Forward supply and medical teams carry ammunition, water and wounded people over tracks that are watched and shelled. They need a remotely driven, battery-electric ground robot on four wheels that takes supplies out and brings one lying casualty back. The driver needs a view ahead, behind and of the ground close to the robot.

Crews must change it from a closed cargo box to an open casualty bed by hand, without tools. Loads are tied down anywhere along the bed, and whatever touches the casualty must wipe clean. The robot must stop if its control fails, and a bystander must be able to stop it. With dead power it must still be towable without being opened. Crews will also lift one loaded end out of a rut.

Armed forces buy it in small batches and repair it in field workshops. Some will be lost, so this is a middle-priced product in which cost matters more than finish.

| Need | Target or limit |
|---|---|
| Volume | 120 a year |
| Payload | 200 kg |
| Load at either end of the bed | 400 N |
| Casualty | up to 1.80 m tall, 450 mm clear width |
| Cargo space | at least 1,000 x 450 mm |
| Length, open / closed for cargo | at most 2,200 / 1,600 mm |
| Width; height with antennas | at most 1,400 mm each |
| Bed height | at most 550 mm |
| Ground clearance | at least 170 mm |
| Empty mass | at most 320 kg |
| Installed drive power | 6 kW |
| Speed, loaded | at least 5.5 km/h |
| Slope, loaded | climb and hold 25 degrees |
| Range, loaded, dirt road | at least 15 km |
| Supply | 51.2 V, for the users' 58.4 V, 30 A chargers |
| Protection (IEC 60529) | IP65 |
| Air temperature | up to 35 °C |

---

**What the limits ask of the wheels**

At the limits, robot and payload weigh 520 kg, or 5.1 kN. I take a stock 6.00-12 tractor tyre of 624 mm. A 25 degree slope then asks 5,100 N × sin 25° × 0.312 m = 673 Nm of the four wheels together. Soft ground with a drag of 15% of the load on it adds about 216 Nm there. In a rut the robot can stand on two diagonal wheels, with 2.55 kN on each.

**A bed longer than its vehicle**

A fixed bed for a 1.80 m casualty can't shrink to 1,600 mm. Sliding extensions would do it, but their guides would run in mud. I fold the ends instead. The hull is 1,106 mm long, and a gate at each end adds 377 mm, with a handle beyond it. Open, the robot measures 1,990 mm over the handles. Closed, it measures 1,452 mm over the stops that then point outward.

**Turning without steering**

Steering two wheels would take driven steering joints, and the robot couldn't turn on the spot. I drive the sides against each other. With a wheelbase of 740 mm and a track of 1,080 mm, a spot turn at a friction of 0.7 needs 0.7 × 5,100 × 0.37 / 1.08 = 1,220 N a side, or 191 Nm a wheel. A wheelbase as long as the track would need 279 Nm. The price is pitch stability: on 25 degrees the common centre of mass must stay below 370 / tan 25° = 793 mm. Even with the payload's centre at the walls' top and the robot's at the lid, it is 613 mm.

**Four drives beside a battery**

One motor a side with chains saves two gearboxes, but the chains need tensioning and one failure kills a side. Four 1.5 kW motors give the 6 kW. In line with the axle, motor, brake and encoder take 222 of the 258 mm between side and battery, which leaves 36 mm for gearing. So each motor lies along the hull behind a bought 55:1 helical-bevel reducer.

It gives 4.8 Nm × 55 × 0.85 = 224 Nm rated, and 300 Nm at the peak. Top speed is 3,000 / 55 × 1.96 m = 107 m/min, or 6.4 km/h. A ratio of 65:1 would climb better but reach only 5.4 km/h. The spring-applied brake holds 5 × 55 = 275 Nm a wheel, under the reducer's 300 Nm rating.

**From tyre to hull**

Turning in a rut puts 0.7 × 2,550 N sideways on the tyre's foot, so each axle runs in two tapered roller bearings, 30208. With the wheel's overhang the moment at the hull is 557 + 337 = 894 Nm. A 2 mm side would yield in bending under that, so the bearing housing bolts to a 6 mm S355 plate that stands on the floor and reaches into the deck's fold. Over its 219 mm of height the moment becomes 4.1 kN in the planes of floor and deck.

The 42CrMo4 axle carries the hub on a 1:10 taper. The reducer rides on the axle, and only its torque arm bears on the hull, through a rubber bush on a 20 mm pin 120 mm from the axle. The peak puts 2.5 kN on that pin, about 60 MPa at its root. The bush lets the motor's tail swing, so its phase leads run in loose bows.

**One sealed tub whose lid is the bed**

A tube chassis with separate boxes needs a seal for each box and raises the bed. I fold and weld a tub from 2 mm S355 and close it with a 3 mm 6061 lid that is also the middle of the bed's floor. Rivet nuts with 4 mm heads limit the squeeze of its 6 mm gasket. Two crossmembers carry the lid and leave 480 mm between them for the battery. The padded bed lies 488 mm above the ground.

The middle walls are perforated 5052 sheet, for lashing anywhere. Pads are foam in coated fabric, which wipes clean; the end cords must be coated too.

**Gates, their stops and their locks**

Each gate is steel sheet welded to square and rectangular tube. Let down, it leans on two heels with rubber buffers 144 mm below its pivot. A load of 400 N at the bed's end, 363 mm out, puts 400 × 363 / 144 / 2 = 504 N on each. A cord laced across the end posts' outer faces keeps the casualty in.

Two staples lock each gate, up or down, and R-clips keep them in. Lifting a loaded end takes about 1,390 N at the handle, and each staple then pushes the wall's top with 780 N along the bed and 420 N outward. The posts behind the walls carry the outward part past the thin rail onto the deck: 420 N × 296 mm / 580 mm³ = 214 MPa at their knee, which is 30 mm wide less a screw hole.

**Power, stopping and seeing**

Sixteen lithium iron phosphate cells match the 58.4 V charger. 80 Ah gives 4.1 kWh. The pack's tray hangs 12 mm above the floor, so that a small dent doesn't reach it. Battery leads are 25 mm², motor leads 6 mm².

One stop loop runs through two buttons and a watchdog relay. A dead microcontroller opens it in 0.1 s; software that does so for a lost radio link isn't in the model yet. Opening it drops the battery's contactor, blocks the controllers and cuts the brakes' current. For towing, a handle in each rear corner frees that side's two brakes by cable, so the hull stays shut; the pull is to be tested.

Masts stand between the tyres, which are 116 mm apart at axle height, so their posts are 80 mm wide. They carry four cameras, and two more look out of nose and tail. Their lens angles, and so the ground seen close by, are still to be worked out.

**Making 120, and getting back in**

This volume pays for no press tools. Sheet is laser-cut and folded, tube is sawn, and field workshops can weld the steel. Axles, hubs and housings are turned. Drives, wheels, battery, controllers, switchgear, cameras and radios are bought.

The tub is welded and painted first. Bearing units bolt on from outside, and gearmotors go in through the middle opening. Electrics, battery and lid follow, then walls, masts, gates and wheels. Each mast is wired on the bench and plugs into the hull's side. The lid lifts out between the walls, but a gearmotor comes out only after the battery, that side's controllers and, at the rear, the power units beside it.

**Check against the brief**

- Payload and end loads: all 2,000 N amid one crossmember give 2,000 N × 650 mm / 4 / 1,330 mm³ = 244 MPa, and a heel has 504 N × 92 mm / 1,460 mm³ = 32 MPa, against 355; the whole bed is to be tested.
- Casualty: met, with 1,900 mm between the cords and 524 mm between the pads. Cords between the posts would leave 1,842 mm. Boots use up most of those spare 42 mm, so a tall casualty's helmet would have to come off, and under fire it must stay on. The cords' eyes therefore stand on the posts' outer faces, above the handle. That leaves 100 - 42 = 58 mm for a helmet, whose pads and shell add about 35 mm; to be tried with the users' helmets.
- Cargo space: met, 1,115 x 524 mm, with the loose pads out. The end cords then lie over the box and must be untied for bulky loads.
- Lengths: met, 1,990 and 1,452 mm. Width 1,246 mm and height 1,258 mm: met.
- Bed height: met, 488 mm. Clearance: met, 195 mm under the drain valve.
- Mass: met, about 287 kg as the sum of the pieces; to be weighed.
- Power and speed: met, 6 kW and 6.4 km/h.
- Slope: the brakes hold 1,100 Nm against 673 with all wheels gripping. Climbing has to count on peak torque, since weight shifts to the lower wheels; how long the motors bear it is to be worked out, and the climb to be tested.
- Range: 730 W for 8% drag, 370 W of losses and 130 W for brakes and electronics empty 4.1 kWh in 3.3 h, or about 21 km; to be tested.
- Charging: met, 16 × 3.65 = 58.4 V, with socket and fuse for 40 A. IP65: to be tested.
- Heat: the drives' 370 W over 22 W/K is 17 K, and brakes and electronics add up to 6 K, so about 58 °C inside; to be tested. Rated torque until the battery is empty brings 35 + 32 = 67 °C, above such cells' usual 60 °C, so the controllers must cut torque by its thermistors.
- Changing over without tools: met, though the small clips need a trial in gloves. Lifting an end: to be tested. For two people 1,390 N is 71 kg each, so each handle is 620 mm wide and gives four hands 127 mm each. Four people, two at the end and two at its corners, lift 35 kg each. A stay in the handle's middle takes about 830 N of it: 830 N × 57.5 mm / 310 mm³ = 154 MPa at its root. The gate must be let down first: when it is up, its handle is only 978 mm from the far axle, and the lift takes 5,100 × 370 / 978 = 1,930 N.
- Stop by a bystander: missed for someone in the robot's path.
- Cost: not costed.

Weak spots remain. A 150 mm kerb taken slowly and square stops the loaded robot. Both stop buttons face the rear. Someone in the robot's path can't reach them safely, so before release each end needs one within reach, in the same loop. Still to be worked out are a place that can be reached with the gate down or up, and that loads, mud and lifting hands don't press, and a lead that bends with the gate. The model doesn't have these end buttons. Towing must stay at walking pace, because the motors turn with the wheels.

design.py (build123d, millimetres) builds the pieces and their assembly, and ends with product, the parts list, where each made piece names the folder of its shop programs. Its other words: bodies: what moves as one, the first standing still; joins: how the copies of a body hold; joints: a tree, each at 0 in the pose drawn; stops: copies that meet at the end of a range; couples: gears, screws, belts and cables; rolls: how it runs on the floor; cables: drawn only; order: each copy with the way it comes from, and how far; show: about six seconds of the product at work; along: threaded on before the wire is fixed; carries: the load of its use; yearly: how many are made in a year; spec: the ratings, loads, sizes and flows of such a product; drives: what moves each axis; tools: tool points with their payload. Part 1 of 4:

FILE: design.py
"""Four-wheel skid-steer ground robot for supplies and casualty evacuation.

X runs across the bed, Y along it (the head end is -Y), Z up from the ground.
"""
import math

from build123d import *


# ---------------------------------------------------------------- wheels
WHEELBASE, TRACK = 740, 1080
TYRE_D, TYRE_W, LUG_H, LUGS = 624, 166, 20, 18
LUG_PHASE = 14  # degrees from +Y to the middle of the first lug
AXLE_Z = TYRE_D / 2
RIM_D, RIM_W, RIM_FLANGE_D, RIM_T, DISC_T = 304, 128, 340, 3, 4
STUDS, STUD_PCD, STUD_KNURL_D, WHEEL_BORE = 5, 140, 13, 94
CONE_SEAT_D, CONE_SEAT_H = 18, 3  # 60 degree seats of the wheel nuts
COVER_D, COVER_H, COVER_T, COVER_R, COVER_BORE, COVER_SPACER = 210, 40, 1.5, 6, 44, 45

# ---------------------------------------------------------------- hull
HULL_W, HULL_L, DECK_Z = 820, 1106, 425
BELLY_Z, NOSE = 200, 115  # clearance and sloping ends
BELLY_T, SIDE_T, DECK_FLANGE = 2, 2, 60
HULL_H, FLOOR_Z = DECK_Z - BELLY_Z, BELLY_Z + BELLY_T
PLATE_T, PLATE_R, PLATE_EDGE, PLATE_WINDOW = 6, 92, 62, 170  # the wheels' plates stand inside the sides from floor to deck
BEARER_Y, BEARER_W, BEARER_H, BEARER_T = 223, 38, 34, 1.5  # floor bearers from side to side
BEARER_Z, DRAIN_X, LIMBER_W, LIMBER_H = FLOOR_Z + BEARER_H, 280, 30, 8
FRAME_W, RAIL_W, RAIL_H, RAIL_T, RAIL_R = 770, 60, 30, 1.5, 3
FRAME_Z = DECK_Z + RAIL_H
OPENING_W, OPENING_L = FRAME_W - 2 * RAIL_W, HULL_L - 2 * RAIL_W
CROSS_Y = 255
RIVET_NUT_D, RIVET_NUT_HEAD_D, RIVET_NUT_HEAD, GASKET_T = 9, 12, 4, 6  # the heads limit the sponge gasket's squeeze to 2 mm
RUBBER_T, SEAL_GAP = 2, 1.6  # flat rubber seals, free and squeezed
LID_W, LID_L, LID_T = 704, 1044, 3
LID_Z = FRAME_Z + RIVET_NUT_HEAD
BED_Z = LID_Z + LID_T
LID_SCREW_X, LID_SCREW_Y = OPENING_W / 2 + 16, OPENING_L / 2 + 16
LID_SIDE_YS, LID_END_XS = [122 * k for k in range(-4, 5)], [135 * k for k in range(-2, 3)]
LID_SCREWS = [(s * LID_SCREW_X, y) for s in (1, -1) for y in LID_SIDE_YS] + [(x, s * LID_SCREW_Y) for s in (-1, 1) for x in LID_END_XS]
TOW_Z, TOW_PLATE_T, TOW_EYE_T = 370, 5, 10
PORT_Z, ISOLATOR_X, CHARGE_X, VENT_X, PORT_D, PORT_PITCH = 370, -145, 150, 85, 52, 56  # rear wall
RELEASE_X, RELEASE_Z, RELEASE_PULL = 378, 398, 24  # the brakes' towing handles, in the rear wall's corners
BOW_X, BOW_YS, BOW_R = 290, (470, 330, 260, 150), 80  # their sheaths lie free in a bow, which gives the rear levers their travel
END_CAMERA_X, END_CAMERA_Z = 85, 395  # nose and tail cameras, under the gates
PANEL_HOLE, LENS_HOLE, CLINCH_HOLE = 16.3, 12.3, 5.4  # for M16 x 1 bushes, M12 lenses and M4 clinch nuts
VENT_D = 4  # in each closed tube

# ---------------------------------------------------------------- walls and gates
BED_L, WALL_TOP, SHEET_T, THIN_T = 1860, 855, 1.5, 1.2
HOLE_D, HOLE_PITCH = 38, 82
WALL_X, WALL_L, WALL_T, WALL_FLANGE, WALL_ROW, WALL_POST_T = 356, 532, 2, 30, 80, 4
WALL_Y = (WALL_L + WALL_POST_T) / 2
WALL_WASHER_T, WALL_SLOT = 1.6, 11  # the lower holes are slots, bridged by washers
WALL_PLAY = WALL_WASHER_T  # washers pack the play at the end posts
WALL_POST_YS = (-2 * WALL_Y - WALL_PLAY, 0, 2 * WALL_Y + WALL_PLAY)
WALL_H = WALL_TOP - LID_Z
WALL_BOLT_X, WALL_BOLT_PITCH, SEAM_ZS = WALL_X + 16, 195, (100, 300)
WALL_BOLT_YS = [s * WALL_Y + k * WALL_BOLT_PITCH for s in (-1, 1) for k in (-1, 0, 1)]
GATE_GAP = 4  # a gate rests on its rubber buffers, clear of the frame
HINGE_Y = HULL_L / 2 + GATE_GAP
GATE_W, GATE_L, GATE_H = 680, BED_L / 2 - HINGE_Y, WALL_TOP - DECK_Z
POST, POST_T, POST_R, POST_FOOT, WING_FLANGE = 20, 1.5, 2.5, 30, 22
GATE_BAR_L, GATE_POST_X = GATE_W - 2 * POST, (GATE_W - POST) / 2
GATE_FLOOR_Z = FRAME_Z + THIN_T
HEAD_HOLES, FOOT_HOLES = (44, 93, 4), (62, 50, 5)  # first column from the hinge, first row from the top, rows
SLOT_L, SLOT_W, SLOT_DROP = 30, 10, 20
PLUG_WELD_L, PLUG_WELD_W, PLUG_WELD_UP = 24, 4, 18  # slots through which a wing is welded to the floor
BUFFER_D, BUFFER_H, BUFFER_Y = 20, 5, 300
PIVOT_Y, PIVOT_Z, PIVOT_D = HINGE_Y + POST / 2, BED_Z + BUFFER_H + POST / 2, 10
PIVOT_HOLE = PIVOT_D + 0.2
LUG_X, LUG_T = GATE_W / 2 + 2.5, 5  # the lugs are tacked on with the gate as their jig
HEEL_X, HEEL_Z, HEEL_BUFFER_D, HEEL_BUFFER_H = 255, 333, 30, 20  # heels under the gates bear on the end walls, just above their folds
HEEL_LOW = HEEL_Z - HEEL_BUFFER_D / 2
HANDLE_W, HANDLE_OUT, HANDLE_TUBE, HANDLE_R, HANDLE_Z = 620, 65, 15, 2, 436  # room for four hands
STAPLE_D, STAPLE_H, STAPLE_LEG, STAPLE_R, STAPLE_HOLE, STAPLE_Y = 6, 60, 45, 14, 6.6, 489
STAPLE_SLOT, CLIP_D, CLIP_HOLE, CLIP_DROP = 12, 2, 2.3, 6  # an R-clip under the wall's flange keeps each staple in
STAPLE_SPAN = math.hypot(WALL_BOLT_X - GATE_POST_X, PIVOT_Y - STAPLE_Y)
EYE_D, EYE_OUT, EYE_SPAN, EYE_R, EYE_ZS, BAR_EYE_X = 5, 24, 24, 8, (510, 777), 26  # the lower eyes clear the staples of a raised gate
PAD_T, PAD_R, CLOTH_T, FLOOR_PAD_T = 55, 10, 0.5, 30
WING_PAD_L, WING_PAD_H, WALL_PAD_L, WALL_PAD_H = 364, 245, 1040, 250
GATE_PAD_W, GATE_PAD_L = 610, 350
BED_PAD_W, BED_PAD_L, BED_PAD_T = 580, 1100, 22
TIE_W, TIE_T, PIPING_D = 16, 1.5, 3
PAD_TAPE_T, BED_TAPE_X = 4, 180  # holds the middle pads upright and the bed pad in place, above the screws' heads

# ---------------------------------------------------------------- masts
MAST_X, MAST_W, MAST_D, MAST_T, MAST_R = HULL_W / 2 + PLATE_T, 80, 50, 1.5, 3
MAST_Z0, MAST_Z1 = 300, 958
FOOT_W, FOOT_H, FOOT_WINDOW, MAST_PAD_T = 144, 116, (64, 76), 5
OUTLET_Z, MAST_CABLE_D = 270, 7  # each mast plugs into the hull under its post
FOOT_BOLTS = [(y, z) for y in (-57, 57) for z in (MAST_Z0 + 18, MAST_Z0 + FOOT_H - 18)]
HOOD_X, HOOD_D, HOOD_L, HOOD_TOP_D, HOOD_TOP_L, HOOD_SKIRT, HOOD_RISE = 400, 106, 204, 62, 136, 27, 66
HOOD_Z, HOOD_PLATE_T, HOOD_PLAY, HOOD_SCREW_UP, HOOD_SCREW_Y = MAST_Z1 - 2, 2, 0.1, 15, 70
HOOD_FLOOR_Z, UNIT_X, UNIT_Y, UNIT_PITCH = MAST_Z1 + HOOD_PLATE_T, 453, 68, 66
BOX_W, BOX_H, BOX_Z, BOX_BACK_T, BOX_STANDOFF = 100, 260, 765, 1.5, 32
BOX_X = MAST_X + MAST_D
BOX_SCREWS = [(y, z) for y in (-28, 28) for z in (695, 765)]
LENS_X, LENS_Z, STOP_Z = BOX_X + 17, 868, 815  # stop button on the rear face, well above the tyres
COAX_Z, LEAD_HOLE, LEAD_CLEAR = 872, 18, 26
BRACKET_OUT, BRACKET_W, BRACKET_H, BRACKET_Z, BRACKET_T, ANTENNA_X = 50, 74, 50, 913, 2, 387
BRACKET_HOLE, BRACKET_HOLE_DROP, BLADE_LEAN, STEM_LEAN = 10, 15, 23, 19

# ---------------------------------------------------------------- wheel drive, measured outward from the drive plate's face
PLATE_X = HULL_W / 2 - SIDE_T
SPIGOT_D, HOUSING_D, HOUSING_L, HOUSING_FLANGE_D, HOUSING_FLANGE_T = 100, 96, 94, 160, 10
HOUSING_BOLTS, HOUSING_PCD = 6, 140
ORING_D, ORING_CORD, ORING_GROOVE_W, ORING_GROOVE_H = 110, 3, 4, 2.3
BEARING_D, BEARING_OD, BEARING_T, CONE_W, CUP_W, CUP_SHOULDER_D = 40, 80, 19.75, 18, 16, 72  # 30208
INNER_CONE, OUTER_CONE = 6, 83
CUP_ZS = (INNER_CONE + BEARING_T, OUTER_CONE - BEARING_T)
HOUSING_BORE, BEARING_SEAT = BEARING_OD - 0.05, BEARING_D + 0.01  # R7, which still grips when the aluminium is warm, and k6
SEAL_D, SEAL_W, INNER_SEAL, OUTER_SEAL = 50, 8, 3, 85
SHAFT_D, SHAFT_FIT, AXLE_IN, AXLE_OUT, NOSE_D, FINE_PITCH = 35, 0.03, -110, 170, 24, 1.5
CONE_SPACER_L, LOCK_THREAD_Z, LOCKNUT_H, TAB_T, TAB_W = 12, -18, 9, 1.25, 6  # KM 8 and MB 8
KEEPER_Z, KEEPER_D, KEEPER_T, KEEPER_THREAD = AXLE_IN - 2, 42, 5, 22  # washer and M10 screw that keep the reducer on the axle
HUB_Z, HUB_FACE, HUB_END, HUB_D, HUB_T, HUB_BOSS_D = 96, 140, 144, 164, 8, 62
TAPER_D, TAPER, TAPER_END = 42, 1 / 10, HUB_END - 2
SHIELD_T, SHIELD_D = 1.5, 100
KEY_W, KEY_H, KEY_CLEAR = 10, 8, 0.3  # DIN 6885
DRIVE_KEY_Z, DRIVE_KEY_L, DRIVE_KEY_R, HUB_KEY_Z, HUB_KEY_L, HUB_KEY_R = -66, 80, 12.5, 119, 36, 15  # middle, length, and the keyway's floor
NUT_D, NUT_L, NUT_FLATS, NUT_COLLAR_D, NUT_THREAD, NUT_DRILL = 42, 63, 36, 52, 30, 54
NUT_PIN_D, NUT_PIN_Z, NUT_PIN_HOLES = 5, 19, 3
WHEEL_Z = TRACK / 2 - PLATE_X
REDUCER_D, REDUCER_FACE, RATIO = 144, -20, 55
TORQUE_ARM, TORQUE_PIN_D, TORQUE_PIN_L, TORQUE_PIN_CHAMFER, BUSH_D, BUSH_L = 120, 20, 40, 2, 36, 26
MOTOR_AT, MOTOR_IN, MOTOR_D, MOTOR_L = 108, 78, 120, 160
MOTOR_FLANGE, MOTOR_SPIGOT, MOTOR_SQUARE = 130, 110, 145 / math.sqrt(2)  # frame 130: four M8 on a 145 circle
BRAKE_D, BRAKE_L, BRAKE_PCD, ENCODER_L, ENCODER_PCD = 102, 40, 90, 22, 52
LEVER_AT, LEVER_L, LEVER_SWING, BRAKE_LEADS = 14, RELEASE_Z - AXLE_Z, 8, 9
PHASE_AT, HALL_AT, BRAKE_AT, ENCODER_AT = 113, 137, 192, 212  # cable outlets, from the motor's flange

# ---------------------------------------------------------------- electrics
BATTERY_W, BATTERY_L, BATTERY_H, TRAY_T, TRAY_H = 300, 400, 190, 1.5, 22
TRAY_Z = BEARER_Z - TRAY_H  # it hangs between the bearers, so that a dent in the floor doesn't reach the battery
BATTERY_Z, POLE_X, POLE_Z = TRAY_Z + TRAY_T, 130, 312
STRAP_X, STRAP_W, STRAP_T, STRAP_LEG_Y, STRAP_PAD_T, STRAP_SQUEEZE = 85, 25, 3, 206, 8, 1.2
SPREADER_T, UNIT_FOOT = 8, 4
UNIT_Z = FLOOR_Z + SPREADER_T
SPREADER_X, SPREADER_W, SPREADER_L, SPREADER_STUD_YS = 206, 96, 400, (-184, 0, 184)
CONTROLLER_Y, CONTROLLER_L, CONTROLLER_H = 92, 162, 40
CONTROLLER_FEET = [(x, y) for x in (-42, 42) for y in (-75, 75)]
PLUS_Y, MINUS_Y, ENCODER_Y, CAN_Y, CAN_X, PLUG_H = 114, 100, 85, 40, 24, 10
PHASE_Y, PHASE_R = 26, 48  # the phase lead bows to its controller's far end, so that it follows the motor's swing on the torque bush
PANEL_Y, PANEL_W, PANEL_L = 353, 484, 162
PANEL_STUDS = [(s * x, y) for s in (-1, 1) for x, y in ((225, -62), (195, 64))]  # fits one way only
LINK_Z, LINK_X, LINK_YS, LINK_W, LINK_T, POLE_H = 255, 60, (345, 395), 20, 3, 14
BLOCK_AT, CONTACTOR_AT, SHUNT_AT, FUSE_AT, CONVERTER_AT = (0, 320), (-85, 395), (85, 395), (-160, 340), (182, 340)
RELAY_AT, RELAY_FEET, RELAY_PLUGS, RELAY_H = (-207, 352), [(0, -39), (0, 39)], [(x, y) for x in (-9, 9) for y in (-20, 0, 20)], 30
CHARGE_FUSE_STUD, CHARGE_FUSE_PLUGS, CHARGE_FUSE_H = 48, [(0, 28), (18, 28)], 28
FAN, FAN_T, FAN_PITCH, FAN_Z, FAN_PLATE_T = 80, 25, 71.5, 380, 2
FAN_FOOT, FAN_FOOT_Z = 25, DECK_Z + 7  # keeps the fans inboard of the motors' tails, which swing up and down on the torque bushes
FAN_X = OPENING_W / 2 - FAN_FOOT - FAN_PLATE_T
LUG_REACH, LUG_HIGH = 17, 22
LUG_STUDS = [(FUSE_AT[0], FUSE_AT[1] - 35, -1), (FUSE_AT[0], FUSE_AT[1] + 35, 1), (CONTACTOR_AT[0] - 25, CONTACTOR_AT[1], 1), (SHUNT_AT[0] + 25, SHUNT_AT[1], -1)]  # x, y, and the barrel's side
BLOCK_FEET, CONTACTOR_FEET = [(x, y) for x in (-91, 91) for y in (-28, 28)], [(-50, 0), (50, 0)]
SHUNT_FEET, FUSE_FEET, CONVERTER_FEET = [(-50, 0), (50, 0)], [(0, -56), (0, 56)], [(0, -54), (0, 54)]
BLOCK_PLUS_Y, BLOCK_MINUS_Y, BLOCK_XS = 294, 314, (35, 65)
POWER_UNITS = ((BLOCK_AT, BLOCK_FEET), (CONTACTOR_AT, CONTACTOR_FEET), (SHUNT_AT, SHUNT_FEET), (FUSE_AT, FUSE_FEET), (CONVERTER_AT, CONVERTER_FEET), (RELAY_AT, RELAY_FEET))
POWER_FEET = [(at[0] + x, at[1] + y) for at, feet in POWER_UNITS for x, y in feet]
BOARD_Y, BOARD_W, BOARD_L, BOARD_T, BOARD_R, BOARD_LOW, BOARD_HIGH = -355, 170, 90, 1.6, 3, 10, 25
BOARD_HOLES = [(x, y) for x in (-78, 78) for y in (-38, 16)] + [(0, -38), (0, 16)]
BOARD_Z = UNIT_Z + BOARD_LOW
SOCKET_POLES = {"left mast": 10, "left CAN": 6, "fans and cameras": 12, "coils": 4, "shunt": 6, "12 V in": 2, "right CAN": 6, "right mast": 8}  # only plugs that are wired alike have as many poles
SOCKET_X = {name: 20 * (k - 3.5) for k, name in enumerate(SOCKET_POLES)}
SOCKET_Y, SOCKET_H, SOCKET_PITCH = 32, 17, 3
LANE_X = BATTERY_W / 2 + 16  # leads pass beside the battery, so that it lifts straight out
CONTROL_STUDS = [(x, y) for x in (-106, 106) for y in (-45, 45)]
SHROUD_W, SHROUD_L, SHROUD_H, SHROUD_Y, SHROUD_Z = 186, 76, 37, -14, BOARD_Z + BOARD_T + BOARD_HIGH

PITCH = {3: 0.5, 4: 0.7, 5: 0.8, 6: 1, 8: 1.25, 10: 1.5, 12: 1.75}
ALONG = {"X": (0, 90, 0), "Y": (90, 0, 0), "Z": (0, 0, 0)}
BELOW, ABOVE = (Align.CENTER, Align.CENTER, Align.MAX), (Align.CENTER, Align.CENTER, Align.MIN)


# ================================================================ features
def ring(count, pcd, start=0):
    return [(pcd / 2 * math.cos(a), pcd / 2 * math.sin(a)) for a in (math.radians(start + 360 * k / count) for k in range(count))]


def square(pitch):
    return [(x * pitch / 2, y * pitch / 2) for x in (-1, 1) for y in (-1, 1)]


def holes(points, d, axis="Z", length=60):
    """Holes, each reaching half its length to both sides of its point."""
    with Locations(*points):
        Cylinder(d / 2, length, rotation=ALONG[axis], mode=Mode.SUBTRACT)


def pins(points, d, length, axis="Z"):
    """Round bosses that run from their points along +axis, or along -axis if the length is negative."""
    way = getattr(Axis, axis).direction * length / 2
    with Locations(*[Vector(p) + way for p in points]):
        Cylinder(d / 2, abs(length), rotation=ALONG[axis])


def turned(profile, mode=Mode.ADD):
    """Revolves a profile of (radius, z) about Z."""
    with BuildSketch(Plane.XZ) as section:
        Polygon(*profile, align=None)
    revolve(section.sketch, Axis.Z, mode=mode)


def hexagon(flats, z0, z1, mode=Mode.ADD):
    with BuildSketch(Plane.XY.offset(z0)) as section:
        RegularPolygon(flats / 2, 6, major_radius=False)
    extrude(section.sketch, z1 - z0, mode=mode)


def block(width, length, z0, z1, r, at=(0, 0), mode=Mode.ADD):
    with BuildSketch(Plane.XY.offset(z0)) as section:
        with Locations(at):
            RectangleRounded(width, length, r)
    extrude(section.sketch, z1 - z0, mode=mode)


def sheet(plane, outline, t):
    with BuildSketch(plane) as blank:
        Polygon(*outline, align=None)
    extrude(blank.sketch, t, dir=plane.z_dir)


def setback(t, angle=90, r=None):
    """From the outside corner of a fold to the start of its radius; the inside radius is one thickness unless given."""
    return (t + (r or t)) * math.tan(math.radians(abs(angle)) / 2)


def fold(edge, y0, y1, angle, t, r=None):
    """Bends the sheet at the plane 'edge' (x onward, z through the sheet) and gives the plane in which it runs on."""
    centre = edge.origin + edge.z_dir * ((r or t) + t if angle > 0 else -(r or t))
    axis = Axis(centre, edge.y_dir * (-1 if angle > 0 else 1))
    section = Face(Wire.make_polygon([edge.from_local_coords((0, y, z)) for y, z in ((y0, 0), (y1, 0), (y1, t), (y0, t))]))
    revolve(section, axis, abs(angle))
    return Plane(centre + (edge.origin - centre).rotate(axis, abs(angle)), x_dir=edge.x_dir.rotate(axis, abs(angle)), z_dir=edge.z_dir.rotate(axis, abs(angle)))


def onward(plane, length):
    return Plane(plane.origin + plane.x_dir * length, x_dir=plane.x_dir, z_dir=plane.z_dir)


def flange(edge, width, angle, leg, t, r=None):
    """A fold and its straight leg; gives the plane at the leg's end."""
    plane = fold(edge, -width / 2, width / 2, angle, t, r)
    sheet(plane, [(0, -width / 2), (leg, -width / 2), (leg, width / 2), (0, width / 2)], t)
    return onward(plane, leg)


def edge_at(x, y, way, z=0):
    return Plane((x, y, z), x_dir=(*way, 0), z_dir=(0, 0, 1))


def pan(width, length, height, t, sides=((1, 0), (-1, 0), (0, 1), (0, -1))):
    """A tray with its underside on z = 0, folded up at the sides named, to these outside sizes; its corners are relieved."""
    back, relief = setback(t), t
    x1, x0, y1, y0 = (s * (size / 2 - back * (way in sides)) for s, size, way in ((1, width, (1, 0)), (-1, width, (-1, 0)), (1, length, (0, 1)), (-1, length, (0, -1))))
    sheet(Plane.XY, [(x0, y0), (x1, y0), (x1, y1), (x0, y1)], t)
    for x, y in ((x, y) for x in (x0, x1) for y in (y0, y1) if (math.copysign(1, x), 0) in sides and (0, math.copysign(1, y)) in sides):
        with Locations((x, y)):
            Box(2 * relief, 2 * relief, 2 * t, mode=Mode.SUBTRACT)
    for a, b in sides:
        edge = edge_at({1: x1, -1: x0, 0: 0}[a], {1: y1, -1: y0, 0: 0}[b], (a, b))
        half = (length if a else width) / 2
        left, right = (-b, a) in sides, (b, -a) in sides
        plane = fold(edge, -half + (back + relief) * right, half - (back + relief) * left, 90, t)
        lo, hi = -half + (t + 0.2) * right, half - (t + 0.2) * left
        foot = [(relief, lo), (0, -half + back + relief)] if right else [(0, lo)]
        head = [(0, half - back - relief), (relief, hi)] if left else [(0, hi)]
        sheet(plane, [*foot, *head, (height - back, hi), (height - back, lo)], t)


def tube(width, height, wall, r, length, mitres=(False, False)):
    """A box section along Y about the origin; a mitred end is shorter on its -X side."""
    with BuildSketch(Plane.XZ) as section:
        RectangleRounded(width, height, r)
        RectangleRounded(width - 2 * wall, height - 2 * wall, r - wall, mode=Mode.SUBTRACT)
    extrude(section.sketch, length / 2, both=True)
    for s, mitred in zip((-1, 1), mitres):
        if mitred:
            split(bisect_by=Plane((width / 2, s * length / 2, 0), z_dir=(1, -s, 0)), keep=Keep.TOP)


def hairpin(d, span, top, bottom, r):
    """Rod bent to a U in the XZ plane, open below."""
    with BuildLine(Plane.XZ) as path:
        FilletPolyline((-span / 2, bottom), (-span / 2, top), (span / 2, top), (span / 2, bottom), radius=r)
    with BuildSketch(Plane((-span / 2, 0, bottom))) as section:
        Circle(d / 2)
    sweep(section.sketch, path.wire())


def keyway(w, top, z0, z1):
    with Locations((top / 2, 0, z0)):
        Box(top, w, z1 - z0, align=ABOVE, mode=Mode.SUBTRACT)


# ================================================================ hull
def make_hull_belly():
    """Floor, sloping ends and end walls in one sheet. Origin: middle of its underside."""
    half, knee = HULL_W / 2 - SIDE_T, setback(BELLY_T, 45)
    flat, wall = HULL_L / 2 - NOSE - knee, HULL_H - NOSE - knee
    step, under = HULL_W / 2 - DECK_FLANGE - 0.5, wall - SIDE_T
    with BuildPart() as part:
        Box(2 * half, 2 * flat, BELLY_T, align=ABOVE)
        for s in (-1, 1):
            slope = flange(edge_at(0, s * flat, (0, s)), 2 * half, 45, NOSE * math.sqrt(2) - 2 * knee, BELLY_T)
            side = [(0, half), (under - SIDE_T, half), (under, half - SIDE_T), (under, step), (wall, step)]
            sheet(fold(slope, -half, half, 45, BELLY_T), side + [(x, -y) for x, y in reversed(side)], BELLY_T)
        rear = (HULL_L / 2, PORT_Z - BELLY_Z)
        holes([(x, *rear) for x in (ISOLATOR_X, CHARGE_X)], PORT_D, "Y", 10)
        holes([(x, HULL_L / 2, z - BELLY_Z) for x, z in PORT_SCREWS], CLINCH_HOLE, "Y", 10)
        holes([(VENT_X, *rear)] + [(s * RELEASE_X, HULL_L / 2, RELEASE_Z - BELLY_Z) for s in (-1, 1)], PANEL_HOLE, "Y", 10)
        holes([(s * END_CAMERA_X, -s * HULL_L / 2, END_CAMERA_Z - BELLY_Z) for s in (-1, 1)], LENS_HOLE, "Y", 10)
        holes([(DRAIN_X, 0)], PANEL_HOLE)
    return part.part


# Studs on round bases are welded to the floor, which so has no holes for them
STUD_L, STUD_HOLE, STUD_BASE_D, STUD_BASE_T, STUD_POCKET_D, STUD_POCKET_H = 17, 8, 23, 1.5, 25, 2
FLOOR_STUDS = [(s * SPREADER_X, y) for s in (1, -1) for y in SPREADER_STUD_YS] + [(x, PANEL_Y + y) for x, y in PANEL_STUDS] + [(x, BOARD_Y + y) for x, y in CONTROL_STUDS]
STRAP_STUDS, FUSE_STUDS = [(s * STRAP_X, t * BEARER_Y) for t in (-1, 1) for s in (1, -1)], [(s * CHARGE_FUSE_STUD, BEARER_Y) for s in (1, -1)]
PORT_SCREWS = [(x + a, PORT_Z + b) for x in (ISOLATOR_X, CHARGE_X) for a, b in square(PORT_PITCH)]


def make_hull_side():
    """Side of the hull with its deck flange. Origin: outer face, at the belly's underside."""
    half, top = HULL_L / 2, HULL_H - setback(SIDE_T)
    with BuildPart() as part:
        sheet(Plane.YZ.offset(-SIDE_T), [(NOSE - half, 0), (half - NOSE, 0), (half, NOSE), (half, top), (-half, top), (-half, NOSE)], SIDE_T)
        flange(Plane((0, 0, top), x_dir=(0, 0, 1), z_dir=(-1, 0, 0)), HULL_L, 90, DECK_FLANGE - setback(SIDE_T), SIDE_T)
        holes([(0, s * WHEELBASE / 2, AXLE_Z - BELLY_Z) for s in (-1, 1)], PLATE_WINDOW, "X", 10)  # seal-welded to the drive plates
        holes([(0, y, z - BELLY_Z) for y, z in FOOT_BOLTS], 9, "X", 10)
        holes([(0, 0, OUTLET_Z - BELLY_Z)], PANEL_HOLE, "X", 10)
    return part.part


def make_drive_plate():
    """Stands on the floor and reaches into the deck's fold; welded to both, it takes the wheel's moment past the thin side.

    Origin: on the axle, half-way through; +Y is up, and the ear on -X holds the reducer's torque pin.
    """
    low, high, waist, ear = FLOOR_Z - AXLE_Z, DECK_Z - setback(SIDE_T) - AXLE_Z, PLATE_R / 2, TORQUE_ARM + TORQUE_PIN_D
    with BuildPart() as part:
        with BuildSketch() as outline:
            Polygon((PLATE_EDGE, low), (PLATE_R, -waist), (PLATE_R, waist), (PLATE_EDGE, high), (-PLATE_EDGE, high), (-PLATE_R, waist), (-ear, TORQUE_PIN_D),
                    (-ear, -TORQUE_PIN_D), (-PLATE_R, -waist), (-PLATE_EDGE, low), align=None)
            fillet(outline.vertices().filter_by_position(Axis.Y, low + 1, high - 1), 15)
        extrude(amount=PLATE_T / 2, both=True)
        holes([(0, 0)], SPIGOT_D + 0.3)
        holes(ring(HOUSING_BOLTS, HOUSING_PCD), 8.4)
        holes([(-TORQUE_ARM, 0)], TORQUE_PIN_D + 0.2)
    return part.part


def make_torque_pin():
    """Welded into the drive plate; it takes the reducer's torque arm."""
    with BuildPart() as part:
        Cylinder(TORQUE_PIN_D / 2, TORQUE_PIN_L, align=ABOVE)
        chamfer(part.edges().filter_by(GeomType.CIRCLE), TORQUE_PIN_CHAMFER)
    return part.part


def make_floor_bearer():
    """A channel, open to the floor and notched for water to pass. Origin: middle of its top; +Z points down."""
    with BuildPart() as part:
        pan(2 * PLATE_X, BEARER_W, BEARER_H, BEARER_T, ((0, 1), (0, -1)))
        with Locations(*[(s * DRAIN_X, 0, BEARER_H) for s in (-1, 1)]):
            Box(LIMBER_W, BEARER_W, LIMBER_H, align=BELOW, mode=Mode.SUBTRACT)
    return part.part


def make_mast_pad():
    """Doubles the side from deck to floor, astride the mast's socket. Its whole outline and the mast's four bolts are seal-welded."""
    drop, gap = FLOOR_Z + 4 - MAST_Z0, 2 * PANEL_HOLE
    with BuildPart() as part:
        block(FOOT_W, FOOT_H, 0, MAST_PAD_T, 8, (0, FOOT_H / 2))
        sheet(Plane.XY, [(-50, 0), (-32, drop), (32, drop), (50, 0)], MAST_PAD_T)
        with BuildSketch():
            with Locations((0, drop)):
                SlotCenterToCenter(2 * (OUTLET_Z - MAST_Z0 - drop), gap, rotation=90)
        extrude(amount=MAST_PAD_T, mode=Mode.SUBTRACT)
        holes([(y, z - MAST_Z0) for y, z in FOOT_BOLTS], 8.4)
    return part.part


SIDE_RAIL_HOLES = [(LID_SCREW_X - (FRAME_W - RAIL_W) / 2, y) for y in LID_SIDE_YS] + [(WALL_BOLT_X - (FRAME_W - RAIL_W) / 2, y) for y in WALL_BOLT_YS]
END_RAIL_HOLES = [(LID_SCREW_Y - (HULL_L - RAIL_W) / 2, x) for x in LID_END_XS]


def rail(length, rivet_nuts):
    with BuildPart() as part:
        tube(RAIL_W, RAIL_H, RAIL_T, RAIL_R, length, (True, True))
        holes([(x, y, RAIL_H / 2) for x, y in rivet_nuts], RIVET_NUT_D, length=3 * RAIL_T)
    return part.part


def make_side_rail():
    return rail(HULL_L, SIDE_RAIL_HOLES)


def make_end_rail():
    return rail(FRAME_W, END_RAIL_HOLES)


def make_crossmember():
    with BuildPart() as part:
        tube(RAIL_H, RAIL_H, RAIL_T, RAIL_R, OPENING_W)
        holes([(0, 0, -RAIL_H / 2)], VENT_D, length=3 * RAIL_T)
    return part.part


def make_hinge_lug():
    """Welded to the frame's end and on down the end wall to its fold. Origin: the gate's pivot; +X points away from the hull."""
    root, rail, foot, r = HULL_L / 2 - PIVOT_Y, FRAME_Z - PIVOT_Z, HEEL_LOW - PIVOT_Z, PIVOT_Y - HULL_L / 2
    with BuildPart() as part:
        with BuildSketch():
            with BuildLine():
                Polyline((root, 0), (root, foot), (root + 8, foot), (r, rail), (r, 0))
                ThreePointArc((r, 0), (0, r), (root, 0))
            make_face()
            Circle(PIVOT_HOLE / 2, mode=Mode.SUBTRACT)
        extrude(amount=LUG_T)
    return part.part


HEEL_PAD_L, HEEL_PAD_H = LUG_X - HEEL_X + HEEL_BUFFER_D / 2 + 4, HEEL_BUFFER_D + 4


def make_heel_pad():
    """Doubles the end wall from a gate's buffer to its hinge lug."""
    with BuildPart() as part:
        block(HEEL_PAD_L, HEEL_PAD_H, 0, GATE_GAP, 3)
    return part.part


def make_tow_plate():
    with BuildPart() as part:
        block(120, 80, 0, TOW_PLATE_T, 8)
    return part.part


def make_tow_eye():
    with BuildPart() as part:
        with BuildSketch():
            with BuildLine():
                Polyline((36, 30), (0, 30), (0, -30), (36, -30))
                ThreePointArc((36, -30), (66, 0), (36, 30))
            make_face()
            with Locations((36, 0)):
                Circle(15, mode=Mode.SUBTRACT)
        extrude(amount=TOW_EYE_T)
    return part.part


def make_lid():
    """The hull's lid is the middle of the bed's floor."""
    with BuildPart() as part:
        block(LID_W, LID_L, 0, LID_T, 8)
        holes(LID_SCREWS, 7)
    return part.part


def make_lid_gasket():
    inner, outer = CROSS_Y - RAIL_H / 2, CROSS_Y + RAIL_H / 2
    with BuildPart() as part:
        with BuildSketch():
            RectangleRounded(LID_W, LID_L, 8)
            RectangleRounded(OPENING_W, 2 * inner, 6, mode=Mode.SUBTRACT)
            with Locations(*[(0, s * (outer + OPENING_L / 2) / 2) for s in (-1, 1)]):
                RectangleRounded(OPENING_W, OPENING_L / 2 - outer, 6, mode=Mode.SUBTRACT)
        extrude(amount=GASKET_T)
        holes(LID_SCREWS, RIVET_NUT_HEAD_D + 0.5)
    return part.part


# ================================================================ walls
def make_wall_panel():
    """Half of a middle wall, flanged outward all round. Origin: middle of its inner face; +Y is up."""
    bolt = WALL_BOLT_X - WALL_X
    with BuildPart() as part:
        pan(WALL_L, WALL_H, WALL_FLANGE, WALL_T)
        holes([((i - 2.5) * HOLE_PITCH, WALL_H / 2 - WALL_ROW - j * HOLE_PITCH) for i in range(6) for j in range(4)], HOLE_D)
        holes([(s * WALL_L / 2, z - WALL_H / 2, bolt) for s in (-1, 1) for z in SEAM_ZS], 7, "X", 10)
        with BuildSketch(Plane.XZ.offset(WALL_H / 2)):
            with Locations(*[(k * WALL_BOLT_PITCH, bolt) for k in (-1, 0, 1)]):
                SlotOverall(WALL_SLOT, 7)
        extrude(amount=-WALL_T, mode=Mode.SUBTRACT)
        with BuildSketch(Plane.XZ.offset(-WALL_H / 2)):  # slots for the staples take up the gates' tolerance
            with Locations(*[(s * (STAPLE_Y - WALL_Y), bolt) for s in (-1, 1)]):
                SlotOverall(STAPLE_SLOT, STAPLE_HOLE)
        extrude(amount=WALL_T, mode=Mode.SUBTRACT)
    return part.part


def make_wall_post():
    """Stands on rail and deck, against a panel's end flange; its toe carries the wall's moment past the rail. Origin: the rail's outer top corner."""
    inner, outer, bolt, top = WALL_X - FRAME_W / 2, WALL_X + WALL_FLANGE - FRAME_W / 2, WALL_BOLT_X - FRAME_W / 2, RIVET_NUT_HEAD + SEAM_ZS[-1] + 14
    toe, knee = (HULL_W - FRAME_W) / 2 - setback(SIDE_T), RIVET_NUT_HEAD + SEAM_ZS[0]
    with BuildPart() as part:
        sheet(Plane.XY, [(inner, 0), (0, 0), (0, -RAIL_H), (toe, -RAIL_H), (toe, 0), (outer, knee), (bolt + 10, top), (bolt - 10, top), (inner, knee)], WALL_POST_T)
        holes([(bolt, RIVET_NUT_HEAD + z) for z in SEAM_ZS], 7)
    return part.part


def wing(pattern, slots, left):
    """A gate's side, between its two posts, with a top flange that caps them. Origin: outer face, hinge end, lower edge."""
    column, row, rows = pattern
    back, web = setback(THIN_T), GATE_L / 2 - POST
    columns = [-column - i * HOLE_PITCH for i in range(4)]
    with BuildPart() as part:
        with Locations((-THIN_T / 2, -GATE_L / 2, 0)):
            Box(THIN_T, 2 * web, GATE_H - back, align=ABOVE)
        top = fold(Plane((0, -GATE_L / 2, GATE_H - back), x_dir=(0, 0, 1), z_dir=(-1, 0, 0)), -web, web, 90, THIN_T)
        side = [(0, web), (0.5, web), (0.5, GATE_L / 2), (WING_FLANGE - back, GATE_L / 2)]
        sheet(top, side + [(x, -y) for x, y in reversed(side)], THIN_T)
        holes([(0, y, GATE_H - row - j * HOLE_PITCH) for y in columns for j in range(rows)], HOLE_D, "X", 10)
        holes([(-POST / 2, -POST / 2, GATE_H)], STAPLE_HOLE, length=10)
        with BuildSketch(Plane.YZ):
            with Locations(*[(y, PLUG_WELD_UP) for y in columns]):
                SlotOverall(PLUG_WELD_L, PLUG_WELD_W)
            if slots:
                with Locations(*[(y, GATE_H - SLOT_DROP) for y in columns]):
                    SlotOverall(SLOT_L, SLOT_W)
        extrude(amount=-THIN_T, mode=Mode.SUBTRACT)
        if left:
            mirror(about=Plane.YZ, mode=Mode.REPLACE)
    return part.part


def make_head_wing_right():
    return wing(HEAD_HOLES, True, False)


def make_head_wing_left():
    return wing(HEAD_HOLES, True, True)


def make_foot_wing_left():
    return wing(FOOT_HOLES, False, False)


def make_foot_wing_right():
    return wing(FOOT_HOLES, False, True)


def make_gate_floor():
    """Lies on the gate's two bars; its sides are folded down inside the wings."""
    half, inner = GATE_W / 2 - THIN_T - setback(THIN_T), GATE_L / 2 - POST - 1
    side = [(GATE_BAR_L / 2 - 1, -GATE_L / 2 + 1), (GATE_BAR_L / 2 - 1, -inner), (half, -inner), (half, inner), (GATE_BAR_L / 2 - 1, inner), (GATE_BAR_L / 2 - 1, GATE_L / 2 - 1)]
    with BuildPart() as part:
        sheet(Plane.XY, side + [(-x, -y) for x, y in side], THIN_T)
        for s in (-1, 1):
            flange(edge_at(s * half, 0, (s, 0)), 2 * inner, -90, RAIL_H - THIN_T - 4, THIN_T)
    return part.part


HINGE_POST_L, END_POST_L = GATE_H - THIN_T, GATE_H - THIN_T + POST_FOOT
POST_HOLE_DROP = WALL_TOP - THIN_T - PIVOT_Z


def make_hinge_post():
    with BuildPart() as part:
        tube(POST, POST, POST_T, POST_R, HINGE_POST_L)
        holes([(0, HINGE_POST_L / 2 - POST_HOLE_DROP, 0)], PIVOT_HOLE, "X")
    return part.part


def make_end_post():
    """Its hole takes the staple when the gate is up."""
    with BuildPart() as part:
        tube(POST, POST, POST_T, POST_R, END_POST_L)
        holes([(0, END_POST_L / 2 - POST_HOLE_DROP, 0)], STAPLE_HOLE)
    return part.part


def make_gate_bar():
    with BuildPart() as part:
        tube(POST, RAIL_H, SHEET_T, POST_R, GATE_BAR_L)
        holes([(0, 0, -RAIL_H / 2)], VENT_D, length=3 * SHEET_T)
    return part.part


HEEL_L = FRAME_Z - HEEL_LOW
HEEL_HOLES = [(s, HEEL_Z - HEEL_LOW - HEEL_L / 2, d) for s, d in ((-1, 8.5), (1, 14))]  # for the buffer's screw, and to pass its head


def make_gate_heel():
    """Reaches down from the hinge bar, so that the gate's stop has a long lever."""
    with BuildPart() as part:
        tube(RAIL_H, RAIL_H, RAIL_T, RAIL_R, HEEL_L)
        for side, y, d in HEEL_HOLES:
            holes([(0, y, side * RAIL_H / 2)], d, length=3 * RAIL_T)
    return part.part


def make_handle_grip():
    with BuildPart() as part:
        tube(HANDLE_TUBE, HANDLE_TUBE, SHEET_T, HANDLE_R, HANDLE_W, (True, True))
        holes([(0, 0, -HANDLE_TUBE / 2)], VENT_D, length=3 * SHEET_T)
    return part.part


def make_handle_leg():
    with BuildPart() as part:
        tube(HANDLE_TUBE, HANDLE_TUBE, SHEET_T, HANDLE_R, HANDLE_OUT, (True, False))
    return part.part


def make_handle_stay():
    """Halves the grip's span."""
    with BuildPart() as part:
        tube(HANDLE_TUBE, HANDLE_TUBE, SHEET_T, HANDLE_R, HANDLE_OUT - HANDLE_TUBE)
        holes([(0, 0, -HANDLE_TUBE / 2)], VENT_D, length=3 * SHEET_T)
    return part.part


def make_staple():
    """Drops into the gate's hinge post and the wall's top flange. Origin: on the wall's top."""
    with BuildPart() as part:
        hairpin(STAPLE_D, STAPLE_SPAN, STAPLE_H, -STAPLE_LEG, STAPLE_R)
        chamfer(part.edges().filter_by(GeomType.CIRCLE).group_by(Axis.Z)[0], 1)
        holes([(0, 0, -CLIP_DROP)], CLIP_HOLE, "X", 2 * STAPLE_SPAN)  # both legs, so that it fits either way round
    return part.part


def make_staple_clip():
    """R-clip. Origin: in the staple's leg; its loop lies on +X."""
    grip = (STAPLE_D + CLIP_D) / 2
    with BuildPart() as part:
        with BuildLine() as path:
            FilletPolyline((-12, 0), (28, 0), (28, 10), (20, 10), (6, 2.6), (0, grip), (-6, 2.6), (-12, 6), radius=3)
        with BuildSketch(Plane.YZ.offset(-12)) as section:
            Circle(CLIP_D / 2)
        sweep(section.sketch, path.wire())
    return part.part


def make_staple_bar():
    with BuildPart() as part:
        Cylinder(STAPLE_D / 2, STAPLE_SPAN - STAPLE_D)
    return part.part


def make_lacing_eye():
    with BuildPart() as part:
        hairpin(EYE_D, EYE_SPAN, EYE_OUT, 0, EYE_R)
    return part.part


# ================================================================ pads
def pad_core(length, width, t):
    """A foam block with rounded long edges, along X. Origin: middle of the pad's back."""
    with BuildPart() as part:
        with BuildSketch(Plane.YZ):
            with Locations((0, t / 2)):
                RectangleRounded(width - 2 * CLOTH_T, t - 2 * CLOTH_T, PAD_R - CLOTH_T)
        extrude(amount=length / 2 - setback(CLOTH_T), both=True)
    return part.part


def pad_cover(length, width, t):
    """One piece of coated fabric, wrapped round the foam and sewn along the back and round both end flaps."""
    r, back = PAD_R - CLOTH_T, setback(CLOTH_T)
    flat, face, seam = length - 2 * back, width - 2 * PAD_R, 0.2
    with BuildPart() as part:
        with Locations((0, 0, t)):
            Box(flat, face, CLOTH_T, align=BELOW)
        for s in (-1, 1):
            side = flange(edge_at(0, s * face / 2, (0, s), t - CLOTH_T), flat, -90, t - 2 * PAD_R, CLOTH_T, r)
            flange(side, flat, -90, face / 2 - seam, CLOTH_T, r)
            end = fold(edge_at(s * flat / 2, 0, (s, 0), t - CLOTH_T), 1 - face / 2, face / 2 - 1, -90, CLOTH_T)
            edge = [(0, face / 2 - 1), (PAD_R - back, width / 2 - 1), (t - back - PAD_R + 2, width / 2 - 1), (t - back, face / 2 + 2)]
            sheet(end, edge + [(x, -y) for x, y in reversed(edge)], CLOTH_T)
    return part.part


WING_PAD, WALL_PAD = (WING_PAD_L, WING_PAD_H, PAD_T), (WALL_PAD_L, WALL_PAD_H, PAD_T)
GATE_PAD, BED_PAD = (GATE_PAD_W, GATE_PAD_L, FLOOR_PAD_T), (BED_PAD_L, BED_PAD_W, BED_PAD_T)


def make_wing_pad_foam():
    return pad_core(*WING_PAD)


def make_wing_pad_cover():
    return pad_cover(*WING_PAD)


def make_wall_pad_foam():
    return pad_core(*WALL_PAD)


def make_wall_pad_cover():
    return pad_cover(*WALL_PAD)


def make_gate_pad_foam():
    return pad_core(*GATE_PAD)


def make_gate_pad_cover():
    return pad_cover(*GATE_PAD)


def make_bed_pad_foam():
    return pad_core(*BED_PAD)


def make_bed_pad_cover():
    return pad_cover(*BED_PAD)


def make_pad_piping():
    """Corded seam round a wing pad's face. Placed like the pad."""
    length, width = WING_PAD_L - 2 * setback(CLOTH_T), WING_PAD_H - 2 * PAD_R
    with BuildPart() as part:
        with BuildSketch(Plane.XY.offset(PAD_T)):
            RectangleRounded(length, width, PAD_R)
            RectangleRounded(length - 2 * PIPING_D, width - 2 * PIPING_D, PAD_R - PIPING_D, mode=Mode.SUBTRACT)
        extrude(amount=PIPING_D)
        fillet(part.faces().sort_by(Axis.Z)[-1].edges(), 0.45 * PIPING_D)
    return part.part


def make_pad_tie():
    """Webbing through two holes of a wing, knotted outside. Origin: on the wing's outer face between the holes; +Y is up."""
    web = HOLE_PITCH - 2 * math.sqrt((HOLE_D / 2) ** 2 - (TIE_W / 2) ** 2)
    with BuildPart() as part:
        with BuildSketch(Plane.XZ):
            with Locations((0, (TIE_T - POST) / 2)):
                RectangleRounded(web + 2 * TIE_T, POST + TIE_T, TIE_T)
                Rectangle(web, POST - TIE_T, mode=Mode.SUBTRACT)
        extrude(amount=TIE_W / 2, both=True)
        block(16, TIE_W + 2, TIE_T, 10, 5)  # knot
        for angle, length, z in ((-18, 105, 7), (-48, 120, 4.5), (-128, 105, 4.5)):  # ends, laid flat so that the gate can fold
            with BuildSketch(Plane.XY.offset(z).rotated((0, 0, angle))):
                Polygon((0, -3), (length, -TIE_W / 2), (length - 4, TIE_W / 2), (0, 3), align=None)
            extrude(amount=TIE_T)
    return part.part


# ================================================================ masts
MAST_L = MAST_Z1 - MAST_Z0
MAST_HOLES = [(side, z - MAST_Z0 - MAST_L / 2) for side, z in ((-1, COAX_Z), (1, LENS_Z), (1, STOP_Z))]


def make_mast_post():
    """Open below, where it drains and its cable leaves."""
    with BuildPart() as part:
        tube(MAST_D, MAST_W, MAST_T, MAST_R, MAST_L)
        holes([(side * MAST_D / 2, y, 0) for side, y in MAST_HOLES], LEAD_HOLE, "X", 10)
    return part.part


def make_mast_foot():
    with BuildPart() as part:
        block(FOOT_W, FOOT_H, 0, PLATE_T, 8, (0, FOOT_H / 2))
        holes([(y, z - MAST_Z0) for y, z in FOOT_BOLTS], 9)
        block(*FOOT_WINDOW, 0, PLATE_T, 12, (0, FOOT_H / 2), Mode.SUBTRACT)
    return part.part

def make_hood():
    """Faceted rain cover of the radio, upright toward the bed. Origin: lower edge of that face."""
    t, gap, high = THIN_T, THIN_T + 0.1, HOOD_SKIRT + HOOD_RISE  # the corner seams are welded and dressed, but left open here
    run_x, run_y = HOOD_D - HOOD_TOP_D, (HOOD_L - HOOD_TOP_L) / 2
    outer, end = math.degrees(math.atan2(HOOD_RISE, run_x)), math.degrees(math.atan2(HOOD_RISE, run_y))
    x0, x1, y1 = setback(t), HOOD_TOP_D - setback(t, outer), HOOD_TOP_L / 2 - setback(t, end)
    with BuildPart() as part:
        sheet(Plane.XY.offset(high - t), [(x0 + t, -y1), (x1 - t, -y1), (x1, t - y1), (x1, y1 - t), (x1 - t, y1), (x0 + t, y1), (x0, y1 - t), (x0, t - y1)], t)
        # upright face
        side = [(0, y1 - t), (t, HOOD_TOP_L / 2 - gap + 2), (HOOD_RISE - x0, HOOD_L / 2 - gap), (high - x0, HOOD_L / 2 - gap)]
        sheet(fold(edge_at(x0, 0, (-1, 0), high - t), t - y1, y1 - t, -90, t), side + [(x, -y) for x, y in reversed(side)], t)
        # outer slope and skirt
        slope, half = math.hypot(run_x, HOOD_RISE) - setback(t, outer) - setback(t, 90 - outer), HOOD_L / 2 - gap
        plane = fold(edge_at(x1, 0, (1, 0), high - t), t - y1, y1 - t, -outer, t)
        side = [(0, y1 - t), (t, HOOD_TOP_L / 2 - gap + 1), (slope, half)]
        sheet(plane, side + [(x, -y) for x, y in reversed(side)], t)
        flange(onward(plane, slope), 2 * half, outer - 90, HOOD_SKIRT - setback(t, 90 - outer), t)
        # end slopes and skirts
        slope, skirt = math.hypot(run_y, HOOD_RISE) - setback(t, end) - setback(t, 90 - end), HOOD_SKIRT - setback(t, 90 - end)
        for s in (-1, 1):
            top, low = sorted((-s * (x0 + t), -s * (x1 - t))), sorted((-s * gap, -s * (HOOD_D - gap)))
            plane = fold(edge_at(0, s * y1, (0, s), high - t), *top, -end, t)
            outline = [(0, x0 + t), (t, gap), (slope, gap), (slope, HOOD_D - gap), (t, HOOD_TOP_D - gap + 1.5), (0, x1 - t)]
            sheet(plane, [(x, -s * y) for x, y in outline], t)
            sheet(fold(onward(plane, slope), *low, end - 90, t), [(0, low[0]), (skirt, low[0]), (skirt, low[1]), (0, low[1])], t)
        holes([(x, s * HOOD_SCREW_Y, HOOD_SCREW_UP) for x in (0, HOOD_D) for s in (-1, 1)], 4.8, "X", 10)
        holes([(HOOD_D / 2, s * HOOD_L / 2, HOOD_SCREW_UP) for s in (-1, 1)], 4.8, "Y", 10)
    return part.part


HOOD_PLATE_D, HOOD_PLATE_L = HOOD_D - 2 * (THIN_T + HOOD_PLAY), HOOD_L - 2 * (THIN_T + HOOD_PLAY)
HOOD_MID_X = HOOD_X + HOOD_D / 2
HOOD_UNIT_SCREWS = [(UNIT_X + a * UNIT_PITCH / 2, s * UNIT_Y) for s in (-1, 1) for a in (-1, 1)]


def make_hood_plate():
    up = HOOD_Z + HOOD_SCREW_UP - MAST_Z1
    with BuildPart() as part:
        pan(HOOD_PLATE_D, HOOD_PLATE_L, 22, HOOD_PLATE_T)
        block(MAST_D - 10, MAST_W - 16, 0, HOOD_PLATE_T, 8, (MAST_X + MAST_D / 2 - HOOD_MID_X, 0), Mode.SUBTRACT)
        holes([(x - HOOD_MID_X, y) for x, y in HOOD_UNIT_SCREWS], 4.2)
        holes([(a * HOOD_PLATE_D / 2, s * HOOD_SCREW_Y, up) for a in (-1, 1) for s in (-1, 1)], CLINCH_HOLE, "X", 10)
        holes([(0, s * HOOD_PLATE_L / 2, up) for s in (-1, 1)], CLINCH_HOLE, "Y", 10)
    return part.part


def make_antenna_bracket():
    """Open below and toward the post. Origin: middle of its top; +Z points down."""
    with BuildPart() as part:
        pan(BRACKET_OUT, BRACKET_W, BRACKET_H, BRACKET_T, ((-1, 0), (0, 1), (0, -1)))
        holes([(ANTENNA_X - MAST_X + BRACKET_OUT / 2, 0)], PANEL_HOLE)
        holes([(-BRACKET_OUT / 2, 0, BRACKET_HOLE_DROP)], BRACKET_HOLE, "X", 10)
    return part.part


def make_box_back():
    with BuildPart() as part:
        block(BOX_W, BOX_H, 0, BOX_BACK_T, 3)
        holes([(y, z - BOX_Z) for y, z in BOX_SCREWS], 7.1)
        holes([(0, z - BOX_Z) for z in (LENS_Z, STOP_Z)], LEAD_CLEAR)
    return part.part


BOX_FACE_X = BOX_X + BOX_STANDOFF + THIN_T


def camera_box(left):
    """Origin: middle of its outer face; +Y is up, +Z points to the post."""
    with BuildPart() as part:
        pan(BOX_W, BOX_H, BOX_FACE_X - BOX_X - BOX_BACK_T, THIN_T)
        holes([(y, z - BOX_Z) for y, z in BOX_SCREWS], 4.5)
        holes([(s * BOX_W / 2, LENS_Z - BOX_Z, BOX_FACE_X - LENS_X) for s in (-1, 1)], LENS_HOLE, "X", 10)
        holes([(-BOX_W / 2, STOP_Z - BOX_Z, BOX_FACE_X - LENS_X)], PANEL_HOLE, "X", 10)
        if left:
            mirror(about=Plane.YZ, mode=Mode.REPLACE)
    return part.part


def make_camera_box():
    return camera_box(False)


def make_camera_box_left():
    return camera_box(True)


def antenna_base():
    """M16 x 1 bulkhead with a knuckle."""
    turned([(0, -14), (7.4, -14), (8, -13.4), (8, 0), (12, 0), (12, 5), (9, 7), (9, 16), (0, 16)])
    with Locations((0, 0, 18)):
        Sphere(11)


def make_blade_antenna():
    lean = Plane((0, 0, 18)).rotated((0, -BLADE_LEAN, 0))
    with BuildPart() as part:
        antenna_base()
        for z, a, b in ((0, 9, 9), (20, 13, 12), (255, 14, 9), (302, 7, 5)):
            with BuildSketch(lean.offset(z)):
                Ellipse(a, b)
        loft(ruled=True)
        with Locations(lean.offset(302) * Rot(0, 12, 0)):
            Cone(3, 1, 50, align=ABOVE)
    return part.part


def make_stem_antenna():
    with BuildPart() as part:
        antenna_base()
        for z0, z1, d in ((0, 20, 17), (20, 160, 23), (160, 264, 5), (264, 294, 38)):
            with Locations(Plane((0, 0, 18)).rotated((0, -STEM_LEAN, 0)).offset(z0)):
                Cylinder(d / 2, z1 - z0, align=ABOVE)
        fillet([e for e in part.edges().filter_by(GeomType.CIRCLE) if e.radius > 18], 6)
    return part.part


LENS_L = 8


def make_camera():
    """Origin: inside the wall, the M12 x 0.5 lens barrel along +Z."""
    with BuildPart() as part:
        block(19, 19, -16, 0, 2)
        pins([(0, 0)], 12, LENS_L)
    return part.part


def make_lens_ring():
    with BuildPart() as part:
        turned([(6, 0), (8.5, 0), (8.5, 3), (8, 3.5), (6, 3.5)])
    return part.part


def make_stop_button():
    with BuildPart() as part:
        turned([(0, -26), (6.5, -26), (6.5, -12), (8, -11), (8, 0), (11, 0), (11, 6), (7, 6), (7, 11), (14.5, 11), (14.5, 15), (11, 19), (0, 20.5)])
    return part.part


OUTLET_THREAD, OUTLET_NOSE, PLUG_REACH, PLUG_UP = 14, (4, 16), UNIT_X - HULL_W / 2 - SEAL_GAP, 26


def make_mast_socket():
    """M12 x 1 socket on an M16 x 1 bush. Origin: on its seal."""
    flange, tip = OUTLET_NOSE
    with BuildPart() as part:
        turned([(0, -OUTLET_THREAD), (7.4, -OUTLET_THREAD), (8, 0.6 - OUTLET_THREAD), (8, 0), (11, 0), (11, flange), (6, flange), (6, tip - 0.6), (5.4, tip), (0, tip)])
    return part.part


def make_mast_plug():
    """Placed like its socket; the cable leaves along +Y."""
    flange, tip = OUTLET_NOSE
    with BuildPart() as part:
        turned([(6, flange + 3), (8.5, flange + 3), (8.5, tip + 6), (7, tip + 6), (7, PLUG_REACH + 7), (0, PLUG_REACH + 7), (0, tip), (6, tip)])
        pins([(0, 0, PLUG_REACH)], 12, PLUG_UP, "Y")
    return part.part


def hood_unit(length, height):
    """A small case with two ears."""
    block(UNIT_PITCH + 10, 12, 0, 3, 5)
    block(UNIT_PITCH - 12, length, 0, height, 3)
    holes([(s * UNIT_PITCH / 2, 0) for s in (-1, 1)], 3.4)


def make_junction_block():
    with BuildPart() as part:
        hood_unit(26, 16)
    return part.part


def make_radio():
    with BuildPart() as part:
        hood_unit(44, 12)
        pins([(x, y, 12) for x, y in ((-22, 0), (-10, 10))], 8, 4)  # SMA and supply plugs
    return part.part


# ================================================================ hubs
HOUSING_SPIGOT = [(SPIGOT_D / 2 - 1, -PLATE_T), (SPIGOT_D / 2, 1 - PLATE_T), (SPIGOT_D / 2, 0), (HOUSING_FLANGE_D / 2 - 1, 0), (HOUSING_FLANGE_D / 2, 1)]
HOUSING_BODY = [(HOUSING_D / 2 - 1, HOUSING_L), (HOUSING_D / 2, HOUSING_L - 1), (HOUSING_D / 2, HOUSING_FLANGE_T + 8), (HOUSING_D / 2 + 8, HOUSING_FLANGE_T),
                (HOUSING_FLANGE_D / 2 - 1, HOUSING_FLANGE_T), (HOUSING_FLANGE_D / 2, HOUSING_FLANGE_T - 1)]
INNER_SEAT, OUTER_SEAT = ([(HOUSING_BORE / 2 + 1, end), (HOUSING_BORE / 2, end + way), (HOUSING_BORE / 2, cup), (CUP_SHOULDER_D / 2, cup)]
                          for end, way, cup in zip((-PLATE_T, HOUSING_L), (1, -1), CUP_ZS))
ORING_GROOVE = (ORING_D / 2 + ORING_CORD - ORING_GROOVE_W + 0.5, ORING_D / 2 + ORING_CORD + 0.5)


def make_bearing_housing():
    """Each end takes a cup, against a solid shoulder, and a shaft seal; the grease stays between the seals."""
    inner, outer = ORING_GROOVE
    with BuildPart() as part:
        turned(HOUSING_SPIGOT + HOUSING_BODY[::-1] + OUTER_SEAT + INNER_SEAT[::-1])
        turned([(inner, 0), (outer, 0), (outer, ORING_GROOVE_H), (inner, ORING_GROOVE_H)], Mode.SUBTRACT)
        holes(ring(HOUSING_BOLTS, HOUSING_PCD), 9)
    return part.part


def taper(z):
    """The radius of the hub's seat."""
    return (TAPER_D - TAPER * (z - HUB_Z)) / 2


AXLE_SEAT_R, CONE_R, LAND_R, WAIST_R, RELIEF_W, CENTRE_DS = (SHAFT_D - SHAFT_FIT) / 2, BEARING_SEAT / 2, SEAL_D / 2, 19.5, 3, (11, 5)
SPACER_Z = INNER_CONE - CONE_SPACER_L
LOCK_RELIEF, NOSE_RELIEF = (SPACER_Z + 0.5, BEARING_D - 2.4), (TAPER_END, NOSE_D - 2.4)  # where each starts, and its diameter
AXLE_INNER = [(AXLE_SEAT_R - 1, AXLE_IN), (AXLE_SEAT_R, AXLE_IN + 1), (AXLE_SEAT_R, LOCK_THREAD_Z), (BEARING_D / 2 - 1, LOCK_THREAD_Z), (BEARING_D / 2, LOCK_THREAD_Z + 1), (BEARING_D / 2, LOCK_RELIEF[0]),
              (CONE_R, LOCK_RELIEF[0] + RELIEF_W), (CONE_R, OUTER_CONE), (LAND_R - 1, OUTER_CONE), (LAND_R, OUTER_CONE + 2)]
